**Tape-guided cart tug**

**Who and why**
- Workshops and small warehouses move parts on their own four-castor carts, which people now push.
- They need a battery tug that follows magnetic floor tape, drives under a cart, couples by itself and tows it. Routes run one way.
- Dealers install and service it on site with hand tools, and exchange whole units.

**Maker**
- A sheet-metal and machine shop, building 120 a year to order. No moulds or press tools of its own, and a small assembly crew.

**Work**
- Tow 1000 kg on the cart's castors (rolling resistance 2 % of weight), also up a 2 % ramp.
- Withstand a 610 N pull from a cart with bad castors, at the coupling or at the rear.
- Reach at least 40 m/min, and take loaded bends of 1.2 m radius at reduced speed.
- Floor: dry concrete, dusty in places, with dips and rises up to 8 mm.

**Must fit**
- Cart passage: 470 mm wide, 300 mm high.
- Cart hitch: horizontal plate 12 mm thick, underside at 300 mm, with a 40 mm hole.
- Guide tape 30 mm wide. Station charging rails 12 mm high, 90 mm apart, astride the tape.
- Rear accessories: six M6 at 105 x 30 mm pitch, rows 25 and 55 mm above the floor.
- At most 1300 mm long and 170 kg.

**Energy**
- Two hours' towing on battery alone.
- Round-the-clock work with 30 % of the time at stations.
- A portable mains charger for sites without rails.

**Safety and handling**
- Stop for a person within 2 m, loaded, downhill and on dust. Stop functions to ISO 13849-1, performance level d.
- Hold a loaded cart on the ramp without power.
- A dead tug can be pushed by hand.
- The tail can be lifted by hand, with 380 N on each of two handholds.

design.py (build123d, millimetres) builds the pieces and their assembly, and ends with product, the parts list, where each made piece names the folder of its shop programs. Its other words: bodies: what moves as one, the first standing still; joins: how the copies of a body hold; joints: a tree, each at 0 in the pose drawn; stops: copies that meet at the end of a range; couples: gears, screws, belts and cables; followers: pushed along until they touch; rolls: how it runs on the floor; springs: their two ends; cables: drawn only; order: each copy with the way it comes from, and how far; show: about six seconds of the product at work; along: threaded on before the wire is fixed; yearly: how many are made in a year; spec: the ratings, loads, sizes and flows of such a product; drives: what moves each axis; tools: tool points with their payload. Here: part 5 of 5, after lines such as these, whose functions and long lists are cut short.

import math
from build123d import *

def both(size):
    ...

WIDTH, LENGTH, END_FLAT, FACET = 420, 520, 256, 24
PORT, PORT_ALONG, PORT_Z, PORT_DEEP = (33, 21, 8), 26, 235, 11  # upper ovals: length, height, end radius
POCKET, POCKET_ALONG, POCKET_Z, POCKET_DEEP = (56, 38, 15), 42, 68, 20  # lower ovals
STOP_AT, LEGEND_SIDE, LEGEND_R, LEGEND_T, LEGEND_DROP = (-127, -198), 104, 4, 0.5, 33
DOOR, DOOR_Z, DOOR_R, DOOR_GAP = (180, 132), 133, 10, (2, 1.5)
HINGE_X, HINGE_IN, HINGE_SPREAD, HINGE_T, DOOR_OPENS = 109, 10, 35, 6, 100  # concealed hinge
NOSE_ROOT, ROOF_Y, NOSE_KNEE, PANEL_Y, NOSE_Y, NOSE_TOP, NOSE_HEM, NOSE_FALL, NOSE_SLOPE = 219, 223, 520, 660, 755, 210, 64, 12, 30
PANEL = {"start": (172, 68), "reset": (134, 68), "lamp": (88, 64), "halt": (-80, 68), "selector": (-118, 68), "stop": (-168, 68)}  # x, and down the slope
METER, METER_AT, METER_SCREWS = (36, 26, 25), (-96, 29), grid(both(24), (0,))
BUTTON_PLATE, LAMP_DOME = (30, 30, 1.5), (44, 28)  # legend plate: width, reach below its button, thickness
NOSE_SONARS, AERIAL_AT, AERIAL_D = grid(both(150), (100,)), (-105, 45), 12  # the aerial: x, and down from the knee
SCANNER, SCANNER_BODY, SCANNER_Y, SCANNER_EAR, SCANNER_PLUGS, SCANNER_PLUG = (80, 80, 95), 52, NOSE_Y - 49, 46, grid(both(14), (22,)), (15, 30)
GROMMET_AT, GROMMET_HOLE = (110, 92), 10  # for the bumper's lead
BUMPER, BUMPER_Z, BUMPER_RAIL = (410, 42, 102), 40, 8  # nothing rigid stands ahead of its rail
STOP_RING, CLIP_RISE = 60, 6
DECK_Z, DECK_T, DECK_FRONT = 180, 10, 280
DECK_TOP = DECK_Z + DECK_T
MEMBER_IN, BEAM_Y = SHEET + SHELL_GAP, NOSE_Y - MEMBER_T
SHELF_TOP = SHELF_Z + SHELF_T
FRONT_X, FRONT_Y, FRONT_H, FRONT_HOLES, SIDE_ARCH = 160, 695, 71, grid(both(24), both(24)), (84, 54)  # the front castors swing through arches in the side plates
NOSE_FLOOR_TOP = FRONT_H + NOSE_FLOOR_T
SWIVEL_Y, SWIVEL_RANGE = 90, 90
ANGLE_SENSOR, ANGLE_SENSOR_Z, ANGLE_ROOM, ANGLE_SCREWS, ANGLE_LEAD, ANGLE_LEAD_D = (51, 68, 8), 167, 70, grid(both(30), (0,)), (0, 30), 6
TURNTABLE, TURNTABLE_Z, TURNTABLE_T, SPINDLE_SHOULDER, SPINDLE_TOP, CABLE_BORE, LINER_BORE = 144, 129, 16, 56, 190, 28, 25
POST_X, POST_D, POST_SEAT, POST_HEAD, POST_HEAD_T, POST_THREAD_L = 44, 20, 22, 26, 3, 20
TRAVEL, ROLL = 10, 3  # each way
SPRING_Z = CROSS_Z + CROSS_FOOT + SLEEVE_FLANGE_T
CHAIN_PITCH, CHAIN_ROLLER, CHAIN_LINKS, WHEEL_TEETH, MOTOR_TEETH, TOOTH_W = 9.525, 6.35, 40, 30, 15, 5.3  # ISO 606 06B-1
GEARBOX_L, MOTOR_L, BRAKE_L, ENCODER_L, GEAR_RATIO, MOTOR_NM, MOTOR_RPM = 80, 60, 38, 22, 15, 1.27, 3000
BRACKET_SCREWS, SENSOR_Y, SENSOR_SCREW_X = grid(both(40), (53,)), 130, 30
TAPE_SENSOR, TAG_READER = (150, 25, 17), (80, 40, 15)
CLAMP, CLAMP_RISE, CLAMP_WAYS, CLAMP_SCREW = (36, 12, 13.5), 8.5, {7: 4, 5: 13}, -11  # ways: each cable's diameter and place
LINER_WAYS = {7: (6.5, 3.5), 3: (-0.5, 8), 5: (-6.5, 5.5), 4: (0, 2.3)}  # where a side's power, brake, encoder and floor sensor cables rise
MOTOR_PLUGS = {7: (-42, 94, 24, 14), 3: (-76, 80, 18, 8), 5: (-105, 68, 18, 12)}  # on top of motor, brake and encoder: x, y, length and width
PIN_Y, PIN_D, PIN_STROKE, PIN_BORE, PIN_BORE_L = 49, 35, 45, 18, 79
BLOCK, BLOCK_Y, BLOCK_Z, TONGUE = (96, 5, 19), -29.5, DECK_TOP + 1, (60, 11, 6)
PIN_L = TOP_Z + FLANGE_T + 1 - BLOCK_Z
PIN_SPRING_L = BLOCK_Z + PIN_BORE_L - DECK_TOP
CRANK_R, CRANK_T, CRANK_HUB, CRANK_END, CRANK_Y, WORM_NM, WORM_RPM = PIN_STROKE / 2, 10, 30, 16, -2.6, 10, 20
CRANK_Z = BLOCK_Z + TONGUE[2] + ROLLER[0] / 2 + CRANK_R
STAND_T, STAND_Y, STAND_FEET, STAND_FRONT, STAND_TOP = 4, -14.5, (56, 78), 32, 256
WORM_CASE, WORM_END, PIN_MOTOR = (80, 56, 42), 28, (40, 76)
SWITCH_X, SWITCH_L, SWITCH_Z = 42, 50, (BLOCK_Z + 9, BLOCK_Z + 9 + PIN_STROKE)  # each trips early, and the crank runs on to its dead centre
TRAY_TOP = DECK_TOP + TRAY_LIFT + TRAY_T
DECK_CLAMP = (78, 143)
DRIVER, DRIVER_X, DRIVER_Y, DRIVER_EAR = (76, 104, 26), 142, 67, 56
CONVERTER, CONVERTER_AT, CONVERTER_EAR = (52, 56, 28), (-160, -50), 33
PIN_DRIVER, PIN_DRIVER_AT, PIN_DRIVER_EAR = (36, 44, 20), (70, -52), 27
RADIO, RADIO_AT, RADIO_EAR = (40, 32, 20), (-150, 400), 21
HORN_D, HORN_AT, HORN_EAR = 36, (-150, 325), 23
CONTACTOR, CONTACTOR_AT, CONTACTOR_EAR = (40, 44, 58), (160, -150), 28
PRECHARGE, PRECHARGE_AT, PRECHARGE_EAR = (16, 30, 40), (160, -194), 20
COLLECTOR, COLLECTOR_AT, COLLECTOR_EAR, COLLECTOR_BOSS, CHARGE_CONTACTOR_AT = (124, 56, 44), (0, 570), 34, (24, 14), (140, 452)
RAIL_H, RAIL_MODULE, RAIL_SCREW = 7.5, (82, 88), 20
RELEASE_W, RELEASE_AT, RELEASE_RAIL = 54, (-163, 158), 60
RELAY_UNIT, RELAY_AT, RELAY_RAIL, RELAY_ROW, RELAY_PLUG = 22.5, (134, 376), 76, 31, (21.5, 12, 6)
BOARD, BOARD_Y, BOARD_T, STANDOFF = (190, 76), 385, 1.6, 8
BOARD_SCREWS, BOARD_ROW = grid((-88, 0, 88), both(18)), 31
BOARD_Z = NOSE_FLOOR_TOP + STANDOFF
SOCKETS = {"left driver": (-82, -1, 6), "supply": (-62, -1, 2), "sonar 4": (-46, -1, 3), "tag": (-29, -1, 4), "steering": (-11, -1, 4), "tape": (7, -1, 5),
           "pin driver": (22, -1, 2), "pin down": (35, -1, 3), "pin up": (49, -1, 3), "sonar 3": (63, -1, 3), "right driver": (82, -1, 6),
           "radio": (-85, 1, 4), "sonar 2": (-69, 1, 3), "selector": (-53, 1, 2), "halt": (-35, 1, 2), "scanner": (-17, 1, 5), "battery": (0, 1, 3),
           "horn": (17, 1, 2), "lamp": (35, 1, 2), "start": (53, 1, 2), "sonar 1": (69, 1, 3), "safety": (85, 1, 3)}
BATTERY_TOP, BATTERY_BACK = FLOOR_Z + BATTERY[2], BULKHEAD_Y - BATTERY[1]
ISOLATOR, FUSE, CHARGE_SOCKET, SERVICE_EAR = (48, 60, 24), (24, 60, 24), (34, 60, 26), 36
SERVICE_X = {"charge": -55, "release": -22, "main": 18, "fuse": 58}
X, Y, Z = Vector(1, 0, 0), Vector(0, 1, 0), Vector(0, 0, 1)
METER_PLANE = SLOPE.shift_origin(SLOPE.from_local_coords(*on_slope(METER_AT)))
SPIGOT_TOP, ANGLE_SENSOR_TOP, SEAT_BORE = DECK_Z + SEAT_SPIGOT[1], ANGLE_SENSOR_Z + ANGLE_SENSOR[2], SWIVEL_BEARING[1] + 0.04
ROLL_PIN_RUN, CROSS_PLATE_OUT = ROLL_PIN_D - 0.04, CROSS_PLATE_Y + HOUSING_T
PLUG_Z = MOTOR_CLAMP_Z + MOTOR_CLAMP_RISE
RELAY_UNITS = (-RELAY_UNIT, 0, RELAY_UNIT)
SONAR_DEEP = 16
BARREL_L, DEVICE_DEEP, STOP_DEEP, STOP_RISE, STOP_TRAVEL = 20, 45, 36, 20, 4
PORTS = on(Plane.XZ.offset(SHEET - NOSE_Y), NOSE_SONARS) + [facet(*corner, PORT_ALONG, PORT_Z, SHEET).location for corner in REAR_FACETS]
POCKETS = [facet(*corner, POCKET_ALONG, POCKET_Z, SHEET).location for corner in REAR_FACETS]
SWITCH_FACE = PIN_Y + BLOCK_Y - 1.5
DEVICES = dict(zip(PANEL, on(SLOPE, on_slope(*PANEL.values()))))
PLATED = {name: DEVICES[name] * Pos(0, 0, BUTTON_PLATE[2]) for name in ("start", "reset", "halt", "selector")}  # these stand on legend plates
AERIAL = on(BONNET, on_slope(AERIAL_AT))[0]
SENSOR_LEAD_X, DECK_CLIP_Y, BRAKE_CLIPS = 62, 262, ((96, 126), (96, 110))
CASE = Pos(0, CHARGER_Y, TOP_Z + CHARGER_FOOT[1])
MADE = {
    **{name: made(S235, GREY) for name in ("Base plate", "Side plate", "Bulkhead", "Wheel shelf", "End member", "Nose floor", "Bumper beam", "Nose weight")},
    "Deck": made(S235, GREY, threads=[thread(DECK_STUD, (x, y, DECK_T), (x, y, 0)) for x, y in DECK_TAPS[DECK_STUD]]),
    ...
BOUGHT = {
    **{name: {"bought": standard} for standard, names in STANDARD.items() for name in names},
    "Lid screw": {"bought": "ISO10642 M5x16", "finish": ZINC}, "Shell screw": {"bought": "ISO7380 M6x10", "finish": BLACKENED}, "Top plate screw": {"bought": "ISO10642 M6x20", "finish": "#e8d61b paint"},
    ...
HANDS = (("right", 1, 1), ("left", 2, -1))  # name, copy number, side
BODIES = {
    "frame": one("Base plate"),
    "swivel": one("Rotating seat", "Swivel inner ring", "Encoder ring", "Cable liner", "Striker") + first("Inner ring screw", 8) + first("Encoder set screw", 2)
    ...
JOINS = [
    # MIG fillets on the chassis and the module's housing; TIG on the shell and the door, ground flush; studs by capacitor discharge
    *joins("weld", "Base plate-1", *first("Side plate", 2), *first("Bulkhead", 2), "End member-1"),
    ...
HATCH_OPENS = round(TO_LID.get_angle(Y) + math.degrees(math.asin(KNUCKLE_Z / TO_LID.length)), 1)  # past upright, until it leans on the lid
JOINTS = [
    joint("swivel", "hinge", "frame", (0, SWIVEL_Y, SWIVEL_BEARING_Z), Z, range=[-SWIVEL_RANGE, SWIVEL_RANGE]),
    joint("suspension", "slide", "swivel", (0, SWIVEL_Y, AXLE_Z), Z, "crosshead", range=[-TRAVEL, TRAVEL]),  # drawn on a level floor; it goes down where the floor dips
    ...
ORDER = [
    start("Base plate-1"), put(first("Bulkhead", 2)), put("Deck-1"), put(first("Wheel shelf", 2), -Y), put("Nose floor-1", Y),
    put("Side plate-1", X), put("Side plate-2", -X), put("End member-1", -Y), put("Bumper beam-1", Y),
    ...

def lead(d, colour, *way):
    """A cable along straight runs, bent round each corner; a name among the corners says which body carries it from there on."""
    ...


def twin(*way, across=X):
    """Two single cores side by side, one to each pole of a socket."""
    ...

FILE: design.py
def socket(name, z):
    """The last two corners of a cable that drops from height z into one of the board's sockets."""
    x, row, _ = SOCKETS[name]
    return (x, BOARD_Y + row * BOARD_ROW, z), (x, BOARD_Y + row * BOARD_ROW, BOARD_Z + BOARD_T)


def in_module(s, *points):
    return [(s * x, SWIVEL_Y + s * y, z) for x, y, z in points]


def sonar_exit(n):
    return [(PORTS[n - 1] * Pos(0, -8, PORT_DEEP + SONAR_DEEP + out)).position for out in (0, 14)]


def on_case(*points):
    return ["charger", *[(CASE * Pos(point)).position for point in points]]


def behind(name, deep):
    """The first two corners of a cable that leaves one of the panel's devices."""
    return [(DEVICES[name] * Pos(0, 0, -deep - out)).position for out in (0, 10)]


def side_lane(x, y, z=240):
    """Corners from y forward over the drivers, and down under the nose's roof."""
    return (x, y, z), (x, 152, z), (x, 204, DUCT_Z), (x, 226, DUCT_Z)


def from_lane(name):
    return (SOCKETS[name][0], 290, DUCT_Z), *socket(name, DUCT_Z)


def terminal(way, row, z=DECK_TOP + CLIP_RISE):
    """The last two corners of a cable that drops into one of the safety relay's plugs: nine ways in its rear row (-1), nine in its front row (1)."""
    x, y = RELAY_AT[0] + RELAY_UNITS[way // 3] + 7 * (way % 3 - 1), RELAY_AT[1] + row * RELAY_ROW
    return (x, y, z), (x, y, NOSE_FLOOR_TOP + RAIL_H + RAIL_MODULE[1] + RELAY_PLUG[2])


def into_relay(way, row, y):
    """The same, after a straight run from y."""
    return (terminal(way, row)[0][0], y, DUCT_Z), *terminal(way, row)


def under_duct(x, y, z, way):
    """Down out of the duct, to the right under the board's leads, and up again to the safety relay."""
    up, *end = into_relay(way, -1, y)
    return (x, y, DUCT_Z), (x, y, z), (up[0], y, z), up, *end


def through_swivel(s, d, z_low, z_high):
    """Up the liner, in which a cable lies loose and is free to twist and to slide."""
    return *in_module(s, (*LINER_WAYS[d], z_low)), "frame", *in_module(s, (*LINER_WAYS[d], z_high))


def from_plug(s, d, z_high):
    """From a plug on the gear motor round a free bend, through the motor clamp and up the liner."""
    x, y, length, _ = MOTOR_PLUGS[d]
    return "module", *in_module(s, (x + length / 2, y, PLUG_Z), (LINER_WAYS[d][0], y, PLUG_Z)), *through_swivel(s, d, PLUG_Z, z_high)


def from_scanner(n):
    """The first two corners of a cable that leaves one of the scanner's plugs."""
    x, z = SCANNER_PLUGS[n]
    return [(x, SCANNER_Y - SCANNER[1] / 2 - SCANNER_PLUG[1] - out, NOSE_FLOOR_TOP + z) for out in (0, 24)]


def charge_lane(z):
    """From the terminal block along the right side plate into the nose; z is its height in the duct."""
    return *[(x, y, z + 14) for x, y in ((178, -24), (178, -12), (189, 8), (189, 170))], (189, 204, z), (189, 300, z)


CLIP_Y, WAY_X = CROSS_PLATE_OUT + CLIP_RISE, {d: DECK_CLAMP[0] - way for d, way in CLAMP_WAYS.items()}
WAY_Z, DUCT_Z = TRAY_TOP + CLAMP_RISE, DECK_TOP + CLIP_RISE
DRIVER_IN, DRIVER_END, DRIVER_TOP = DRIVER_X - DRIVER[0] / 2 - 8, DRIVER_Y - DRIVER[1] / 2 - 8, TRAY_TOP + DRIVER[2]
POST_Z, SERVICE_Y, SERVICE_HIGH, SERVICE_LOW = BATTERY_TOP + 9, BATTERY_BACK - 16, DOOR_Z + ISOLATOR[1] / 2, DOOR_Z - ISOLATOR[1] / 2
RELEASE_TOP, CONTACTOR_TOP, CONVERTER_TOP, PRECHARGE_TOP = RELEASE_AT[1] + RAIL_MODULE[0] / 2, SHELF_TOP + CONTACTOR[2], TRAY_TOP + CONVERTER[2], SHELF_TOP + PRECHARGE[2]
CHARGE_TOP, COLLECTOR_TOP = NOSE_FLOOR_TOP + CONTACTOR[2], FRONT_H + COLLECTOR_BOSS[1]
FUSE_X, MAIN_X, CHARGE_X, KEY_X = (SERVICE_X[name] for name in ("fuse", "main", "charge", "release"))
# Rails. 48 V, 30 A: battery, fuse, main switch, terminal block; 6 mm2. Fused 48 V, 5 A: converter and battery meter.
# Switched 48 V: terminal block, contactor, back to the block; two servo drivers (2.5 mm2, 10 A each at full power) and, fused at 5 A, the pin driver (4 A limit).
# The precharge unit bridges the contactor for 1 s before that closes: 1.2 A at most into the drivers' 3 mF, which are then within 0.1 V of the battery.
# Charging, 20 A, 4 mm2: floor rails, collector, the second contactor, terminal block. The safety relay closes it only while the wheels stand and the pilot sees a station; else the brushes are dead.
# 24 V, 4 A: converter, to the brake release unit, the safety relay's brake contacts and the controller board; from that to the relay's logic, the drivers' logic and all sensors. 5 V, 0.5 A: regulator on the board.
# Each drive motor and its encoder: its servo driver, by a power cable and an encoder cable. The drivers take RS-485 and an enable from the board.
# Each brake, 24 V 0.3 A: its own cable from the safety relay, behind two force-guided contacts in series. Neither the drivers nor their bus can hold a brake open.
# Pin motor: the pin driver, with a run signal from the board. Steering encoder, tag reader, radio and the battery's BMS: RS-485 of the board.
# Pin switches, tape sensor, the scanner's warning field, ultrasonic sensors, start, halt and selector: inputs of the board. Horn and lamp: its outputs. In manual, a radio handset jogs the tug.
# Both stop buttons, the bumper, the scanner's two OSSD outputs, and the charge socket's pilot in series with the release switch: two-channel inputs of the safety relay.
# One cable from the relay to each driver carries two STO channels, the quick stop and the encoder's repeat. The board just reads the relay's state.
# Stop buttons, bumper, pilot and key: the relay at once drops STO, the brakes and the contactor, whose mirror contact it reads. Only the yellow button, wired straight to it, resets these.
# Scanner: the relay orders a quick stop at 0.45 m/s2 and watches the ramp; at standstill, or at once if the ramp is missed, it drops STO and the brakes. The contactor stays in, and the tug starts by itself 2 s after the field clears.
# The relay also picks the scanner's field, on two channels, by the speed that it measures: the narrow one that passes between a cart's legs only up to 0.2 m/s.
# The release switch feeds both brakes at the relay's brake terminals from the release unit's own cells (24 V, 0.6 A), so that a dead or stopped tug is pushed by hand.
# The eight torsion cables through the swivel have about 500 of free length between their clamps or clips: 180 degrees a metre at full lock.
# The fixed leads run round the battery, which lifts out once lid and strap are off. Each motor cable has 80 or more of free bend between plug and clamp, for the chain's tensioning.
CABLES = [
    lead(6, "red", (FUSE_X, -189, POST_Z), (FUSE_X, SERVICE_Y, POST_Z), (FUSE_X, SERVICE_Y, SERVICE_HIGH)),  # battery plus to the fuse
    lead(6, "red", (FUSE_X, SERVICE_Y, SERVICE_LOW), (FUSE_X, SERVICE_Y, 80), (MAIN_X, SERVICE_Y, 80), (MAIN_X, SERVICE_Y, SERVICE_LOW)),  # fuse to the main switch
    lead(6, "red", (30, SERVICE_Y, SERVICE_HIGH), (30, SERVICE_Y, 254), (120, SERVICE_Y, 254), (156, -184, 254), (156, -150, 254), (156, -98, 217), (156, -76, 217)),  # main switch to the terminal block
    lead(6, "black", (94, -128, POST_Z), (146, -128, POST_Z), (146, -92, 217), (146, -76, 217)),  # battery minus
    lead(7, "black", (CHARGE_X, SERVICE_Y, SERVICE_HIGH), (CHARGE_X, SERVICE_Y, POST_Z), (CHARGE_X, -189, POST_Z)),  # charge socket, two cores
    lead(6, "red", (166, -76, 212), (166, -136, 212), (166, -136, CONTACTOR_TOP)),  # to the contactor
    lead(6, "red", (174, -160, CONTACTOR_TOP), (174, -160, 212), (174, -76, 212)),  # and back
    *[lead(d, colour, (x, PRECHARGE_AT[1], PRECHARGE_TOP), (x, PRECHARGE_AT[1], 164), (x, y, 164))
      for d, colour, x, y in ((1.6, "red", 172, -164.6), (1.6, "red", 162, -139), (3, "yellow", 149, -152))],  # precharge unit, to the contactor's two studs and its plug
    lead(5, "red", *charge_lane(200), (189, 400, 156), (189, 440, 156), (150, 466, 156), (150, 466, CHARGE_TOP)),  # to the charge contactor
    lead(5, "red", (126, 458, CHARGE_TOP), (126, 458, 156), (-4, 565, 156), (-4, 565, COLLECTOR_TOP)),  # and on to the collector
    lead(5, "black", *charge_lane(193), (189, 400, 120), (189, 500, 104), (4, 575, 104), (4, 575, COLLECTOR_TOP)),  # the collector's minus
    lead(3, "yellow", (6, 566, COLLECTOR_TOP), (6, 566, 116), (127, 486, 116), *into_relay(3, 1, 486)),  # its pilot
    lead(4, "yellow", (138, 438, CHARGE_TOP), (138, 438, DUCT_Z), *terminal(5, 1)),  # the charge contactor's coil and mirror contact
    lead(7, "orange", (164, -24, 212), (164, DRIVER_END, 212)),  # supplies of the drivers, two cores
    lead(7, "orange", (138, -48, 216), (100, -48, 216), (70, -62, 216), (-30, -62, 216), (-92, -63, 198), (-120, -36, 198), (-120, -18, 198), (-120, DRIVER_END, 209)),
    lead(5, "orange", (144, -76, 204), (136, -91, 204), (-134, -91, 204), (-142, -78, 204)),  # converter in
    lead(5, "orange", (138, -40, 204), (88, -40, 204)),  # pin driver in
    lead(5, "orange", (60, -70, DECK_TOP + PIN_DRIVER[2]), (60, -70, CRANK_Z), (-76, -74, CRANK_Z), (-76, STAND_Y - (WORM_CASE[2] + PIN_MOTOR[0]) / 2, CRANK_Z)),  # pin motor, two cores
    lead(4, "blue", (-153, -78, 216), (-153, -116, 216), (-153, -116, RELEASE_TOP)),  # charges the release unit
    lead(4, "blue", (KEY_X - 6, SERVICE_Y - 8, SERVICE_HIGH), (KEY_X - 6, SERVICE_Y - 8, 214), (-110, SERVICE_Y - 8, 214), (-176, -184, 214), (-176, -184, RELEASE_TOP)),  # release switch
    lead(3, "yellow", (CHARGE_X + 9, SERVICE_Y, SERVICE_LOW), (CHARGE_X + 9, SERVICE_Y, 88), (KEY_X, SERVICE_Y, 88), (KEY_X, SERVICE_Y, SERVICE_LOW)),  # the charge socket's pilot
    lead(4, "yellow", (KEY_X + 6, SERVICE_Y - 8, SERVICE_HIGH), (KEY_X + 6, SERVICE_Y - 8, 246), (100, SERVICE_Y - 8, 246), *side_lane(170, -160), *into_relay(6, -1, 290)),  # pilot and key, and the key's feed to the brakes
    lead(4, "yellow", (STOP_AT[0] + 15, STOP_AT[1], 248), (-70, STOP_AT[1], 248), (-70, -166, 248), (-120, -166, 248), (-120, -106, 248), (177, -106, 248), *side_lane(177, -70),
         *into_relay(7, -1, 290)),  # the lid's stop button; the loop lets the lid lift
    lead(4, "yellow", (146, -148, CONTACTOR_TOP), (146, -148, 196), (184, -148, 196), *side_lane(184, -116), *into_relay(8, -1, 290)),  # coils and mirror contacts of contactor and precharge unit
    lead(4, "yellow", (131.5, 100, DRIVER_TOP), *side_lane(131.5, 100)[:2], (131.5, 198, DUCT_Z + 5.5), *terminal(4, -1, DUCT_Z + 5.5)),  # STO of the right driver
    lead(4, "yellow", (-131.5, 100, DRIVER_TOP), *side_lane(-131.5, 100)[:3], (-131.5, 220, DUCT_Z), (-39, 283, DUCT_Z), *under_duct(-39, 304, 165, 1)),  # and of the left
    lead(4, "blue", (-155.5, -45, CONVERTER_TOP), *side_lane(-155.5, -45), (-72, 290, DUCT_Z), *under_duct(-72, 312, 165, 0)),  # 24 V for the brakes
    lead(4, "yellow", *behind("stop", STOP_DEEP - LEGEND_T), (PANEL["stop"][0], 650, 120), (-110, 610, 174), (20, 560, 184), *into_relay(2, 1, 490)),
    lead(4, "yellow", (GROMMET_AT[0], NOSE_Y + BUMPER_RAIL + 8, BUMPER_Z + BUMPER[1] / 2), (GROMMET_AT[0], NOSE_Y + BUMPER_RAIL + 8, GROMMET_AT[1]), (GROMMET_AT[0], 660, GROMMET_AT[1]), *into_relay(7, 1, 500)),  # bumper
    lead(4, "yellow", *from_scanner(0), (110, 560, 170), *into_relay(6, 1, 490)),  # OSSD outputs and field inputs
    *twin(*behind("reset", DEVICE_DEEP - BUTTON_PLATE[2]), (PANEL["reset"][0], 640, 130), *into_relay(8, 1, 510)),
    lead(4, "grey", *terminal(1, 1)[::-1], *socket("safety", DUCT_Z)),
    *[lead(7, "orange", *from_plug(s, 7, 240),
           *[(s * x, y, z) for x, y, z in ((48, 112, 240), (48, 244, 240), (122, 244, 240), (122, 188, 236), (WAY_X[7], 184, WAY_Z), (WAY_X[7], 88, WAY_Z), (DRIVER_IN, 88, WAY_Z))]) for s in both(1)],  # motor
    *[lead(5, "green", *from_plug(s, 5, 251), *in_module(s, (36, LINER_WAYS[5][1], 251)),
           *[(s * x, y, z) for x, y, z in ((36, 234, 251), (116, 234, 251), (116, 200, 247), (WAY_X[5], 196, WAY_Z), (WAY_X[5], 50, WAY_Z), (DRIVER_IN, 50, WAY_Z))]) for s in both(1)],  # encoder
    *[lead(3, "blue", *from_plug(s, 3, z), (0, 116, z), (x, 186, z), (x, 222, DUCT_Z), *under_duct(x, DECK_FRONT + CLIP_RISE, clip[1], way))
      for s, x, z, clip, way in zip(both(1), (-2, -20), (216, 237), BRAKE_CLIPS, (2, 3))],  # brake
    *[lead(4, "grey", "module", *in_module(s, (30, SENSOR_Y - size[1] / 2, 30), (30, 95, 30), (SENSOR_LEAD_X, 75, 30), (SENSOR_LEAD_X, CLIP_Y, 30), (SENSOR_LEAD_X, CLIP_Y, 98), (26, CLIP_Y, 98)),
           *through_swivel(s, 4, 98, z), (0, 120, z), (s * 48, 128, z), (s * 48, 186, 226), (SOCKETS[name][0], 222, DUCT_Z), *socket(name, DUCT_Z))
      for s, size, name, z in ((1, TAPE_SENSOR, "tape", 223), (-1, TAG_READER, "tag", 230))],
    lead(3, "grey", *in_module(1, (*ANGLE_LEAD, ANGLE_SENSOR_TOP), (*ANGLE_LEAD, 208)), (SOCKETS["steering"][0], 186, 208), (SOCKETS["steering"][0], 212, DUCT_Z), *socket("steering", DUCT_Z)),
    lead(3, "grey", (80, -70, DECK_TOP + PIN_DRIVER[2]), (80, -70, 240), *side_lane(136, 0), *from_lane("pin driver")),
    *[lead(3, "grey", (SWITCH_X, SWITCH_FACE - SWITCH_L, z), (SWITCH_X, y, z), (64, y, high), (x, y, high), *side_lane(x, 0), *from_lane(name))
      for name, z, x, y, high in (("pin down", SWITCH_Z[0], 142, -52, 248), ("pin up", SWITCH_Z[1], 148, -49, 254))],
    lead(3, "grey", *sonar_exit(3), (136, -175, 232), *side_lane(154, -80), *from_lane("sonar 3")),
    lead(3, "grey", *sonar_exit(4), (-136, -175, 230), *side_lane(-136, -140), *from_lane("sonar 4")),
    *[lead(4, "grey", (s * 163, 100, DRIVER_TOP), *side_lane(s * 163, 100), *from_lane(f"{hand} driver")) for hand, _, s in HANDS],
    lead(4, "blue", (-148, -35, CONVERTER_TOP), *side_lane(-148, -35), *from_lane("supply")),
    lead(3, "grey", (-94, -128, POST_Z), (-112, -128, POST_Z), (-170, -128, 240), *side_lane(-170, -90), (-106, 290, DUCT_Z), (-106, 440, DUCT_Z), (0, 440, 180), *socket("battery", 180)),
    *twin((-183, -60, CONVERTER_TOP), *side_lane(-183, -60), (-114, 294, DUCT_Z), (-114, 450, DUCT_Z), (-126, 520, 142), (METER_AT[0], 620, 142),
          *[METER_PLANE.from_local_coords((0, 0, -METER[2] - out)) for out in (10, 0)]),  # the meter reads the pack's voltage at the converter's input
    *[lead(3, "grey", *sonar_exit(n), (s * NOSE_SONARS[0][0], 600, 92), (SOCKETS[f"sonar {n}"][0], 490, 92), (SOCKETS[f"sonar {n}"][0], 450, 106), *socket(f"sonar {n}", 106)) for _, n, s in HANDS],
    lead(4, "grey", *from_scanner(1), (SOCKETS["scanner"][0], 470, 110), *socket("scanner", 110)),
    lead(3, "grey", (-138, 408, NOSE_FLOOR_TOP + RADIO[2]), (-138, 408, 120), *socket("radio", 120)),
    lead(3, "black", (-160, 416, 90), (-160, 460, 90), (-150, 520, 120), *[(AERIAL * Pos(0, 0, z)).position for z in (-40, -10)]),  # aerial
    *twin((HORN_AT[0], HORN_AT[1] + 10, NOSE_FLOOR_TOP + 22), (HORN_AT[0], HORN_AT[1] + 10, 130), (-120, 385, 130), (SOCKETS["horn"][0], 385, 130), *socket("horn", 130), across=X - Y),
    *[core for name in ("start", "lamp", "halt", "selector")
      for core in twin(*behind(name, DEVICE_DEEP - BUTTON_PLATE[2] * (name in PLATED)), (PANEL[name][0], 640, 124), (SOCKETS[name][0], 470, 130), *socket(name, 130))],
    lead(5, "black", *on_case((107, -12, 34), (107, -12, 14), (107, 40, 14), (107, 74, 52), (67, 74, 52))),  # the charger's mains lead
    lead(5, "black", *on_case((110, -28, 23), (139, -26, 17), (139, 12, 8), (104, 74, 26), (67, 74, 28))),  # and its charging lead
]
WHEEL_RATIO = GEAR_RATIO * WHEEL_TEETH / MOTOR_TEETH
WHEEL_NM = round(MOTOR_NM * WHEEL_RATIO * 0.9)

product = {
    "name": "Magnetic guided AGV, 1000 kg tug",
    "yearly": 120,
    "pieces": {**{name: {"folder": name.lower().replace(" ", "_"), **piece} for name, piece in MADE.items()}, **BOUGHT},
    "bodies": BODIES,
    "joins": JOINS,
    "joints": JOINTS,
    "stops": [
        {"joint": "swivel", "at": SWIVEL_RANGE, "between": ["Striker-1", "Swivel buffer-1"]}, {"joint": "swivel", "at": -SWIVEL_RANGE, "between": ["Striker-1", "Swivel buffer-2"]},
        {"joint": "suspension", "at": -TRAVEL, "between": ["Spring sleeve-1", "Stop washer-1"]}, {"joint": "suspension", "at": TRAVEL, "between": ["Spring sleeve-1", "Rotating seat-1"]},
        *[{"joint": "module roll", "at": angle, "between": ["Cross plate-1", "Roll stop-1"]} for angle in both(ROLL)],
        *[{"joint": "door", "at": angle, "between": ["Hinge arm-1", "Rear shell-1"]} for angle in (0, DOOR_OPENS)],
        {"joint": "hatch", "at": 0, "between": ["Hatch-1", "Hatch gasket-1"]}, {"joint": "hatch", "at": HATCH_OPENS, "between": ["Hatch-1", "Lid-1"]},
    ],
    "couples": [{"follows": f"{hand} gear shaft", "drive": f"{hand} wheel", "between": [f"Motor sprocket-{n}", f"Wheel sprocket-{n}"], "belt": f"Chain-{n}"} for hand, n, _ in HANDS],
    "followers": [{"joint": "tow pin", "between": ["Pin block-1", "Roller outer ring-1"], "toward": 1}],
    "springs": [
        *[{"copy": f"Suspension spring-{n}", "from": ["crosshead", [s * POST_X, SWIVEL_Y, SPRING_Z]], "to": ["swivel", [s * POST_X, SWIVEL_Y, TURNTABLE_Z]]} for _, n, s in HANDS],
        {"copy": "Pin spring-1", "from": ["frame", [0, PIN_Y, DECK_TOP]], "to": ["tow pin", [0, PIN_Y, DECK_TOP + PIN_SPRING_L]]},
    ],
    "rolls": {"along": [0, 1, 0], "wheels": [[f"{hand} {wheel}", f"{piece}-{n}"] for wheel, piece in (("wheel", "Tyre"), ("rear wheel", "Castor wheel"), ("front wheel", "Front castor wheel")) for hand, n, _ in HANDS]},
    "drives": [
        *[{"joint": f"{hand} wheel", "by": [f"Gearbox-{n}", f"Gearbox shaft-{n}"], "rated": WHEEL_NM, "peak": 2 * WHEEL_NM, "speed": 6 * MOTOR_RPM / WHEEL_RATIO, "brake": True} for hand, n, _ in HANDS],
        {"joint": "pin crank", "by": ["Worm gearbox-1", "Worm shaft-1"], "rated": WORM_NM, "peak": 2 * WORM_NM, "speed": 6 * WORM_RPM, "brake": True},
    ],
    "tools": [{"on": "Tow pin-1", "at": [0, PIN_Y, BLOCK_Z + PIN_L], "payload_kg": 0}],  # the 1000 kg are towed and rest on the cart's own castors: their pull is under loads
    "cables": CABLES,
    "order": ORDER,
    "show": [
        {"move": {"charger": 120}, "seconds": 0.8},
        {"move": {"roll": 250}, "seconds": 1.3},
        {"move": {"pin crank": 180}, "seconds": 1.2},
        {"move": {"roll": 600}, "seconds": 1.5},
        {"move": {"swivel": 60}, "seconds": 1},
        {"move": {"swivel": 0, "pin crank": 360}, "seconds": 1.2},
    ],
    # With a 1000 kg cart on good castors the train takes 225 N on the level and 450 N on a 2 % grade: a grip of 0.25 and 0.5. The soft tread gives 0.7 on dry concrete (640 N) and 0.6 is counted on; ramps are kept clean.
    # Pin and hitch face bear the 610 N of poor castors on that grade. At the pin's tip the front castors stay down to 780 N, and the inner ones to 390 N sideways.
    # Loaded routes steer 20 degrees at most: held steadily at 0.4 m/s, that asks 95 of the 97 N m that hold the body upright. In a stop on the brakes the rear wheels keep 87 N, in the scanner's quick stop 167 N.
    # From 0.785 m/s the train stops in 0.8 m, and in 1.42 m downhill at a grip of 0.3, delays included: the protective field reaches 2 m from the scanner. At the 0.2 m/s of docking the bumper stops it in 60 of its 102 mm.
    # Towing 1000 kg takes 295 W: 2.6 h from the battery alone. The collector takes in 1.05 kW at the stations, so it works on round the clock if it stands there 22 % of the time.
    # Each pocket is loaded with 380 N. The rear wheels lift at 127 N on each; clearing the drive wheels too would take 419 N, so that needs a jack.
    "spec": {"size": [WIDTH, None, None], "grams": 135000, "volts": 48, "watts": 900,
             "loads": [*[{"on": f"Hand pocket-{n}", "newtons": 380, "way": [0, 0, 1], "at": list((place * Pos(0, POCKET[1] / 2, POCKET_DEEP / 2)).position)} for n, place in enumerate(POCKETS, 1)],
                       {"on": "Tow pin-1", "newtons": 610, "way": [0, -1, 0], "at": [0, PIN_Y, BLOCK_Z + PIN_L]},
                       {"on": "End member-1", "newtons": 610, "way": [0, -1, 0], "at": [0, MEMBER_IN - LENGTH / 2, BUMPER_Z]}]},
}
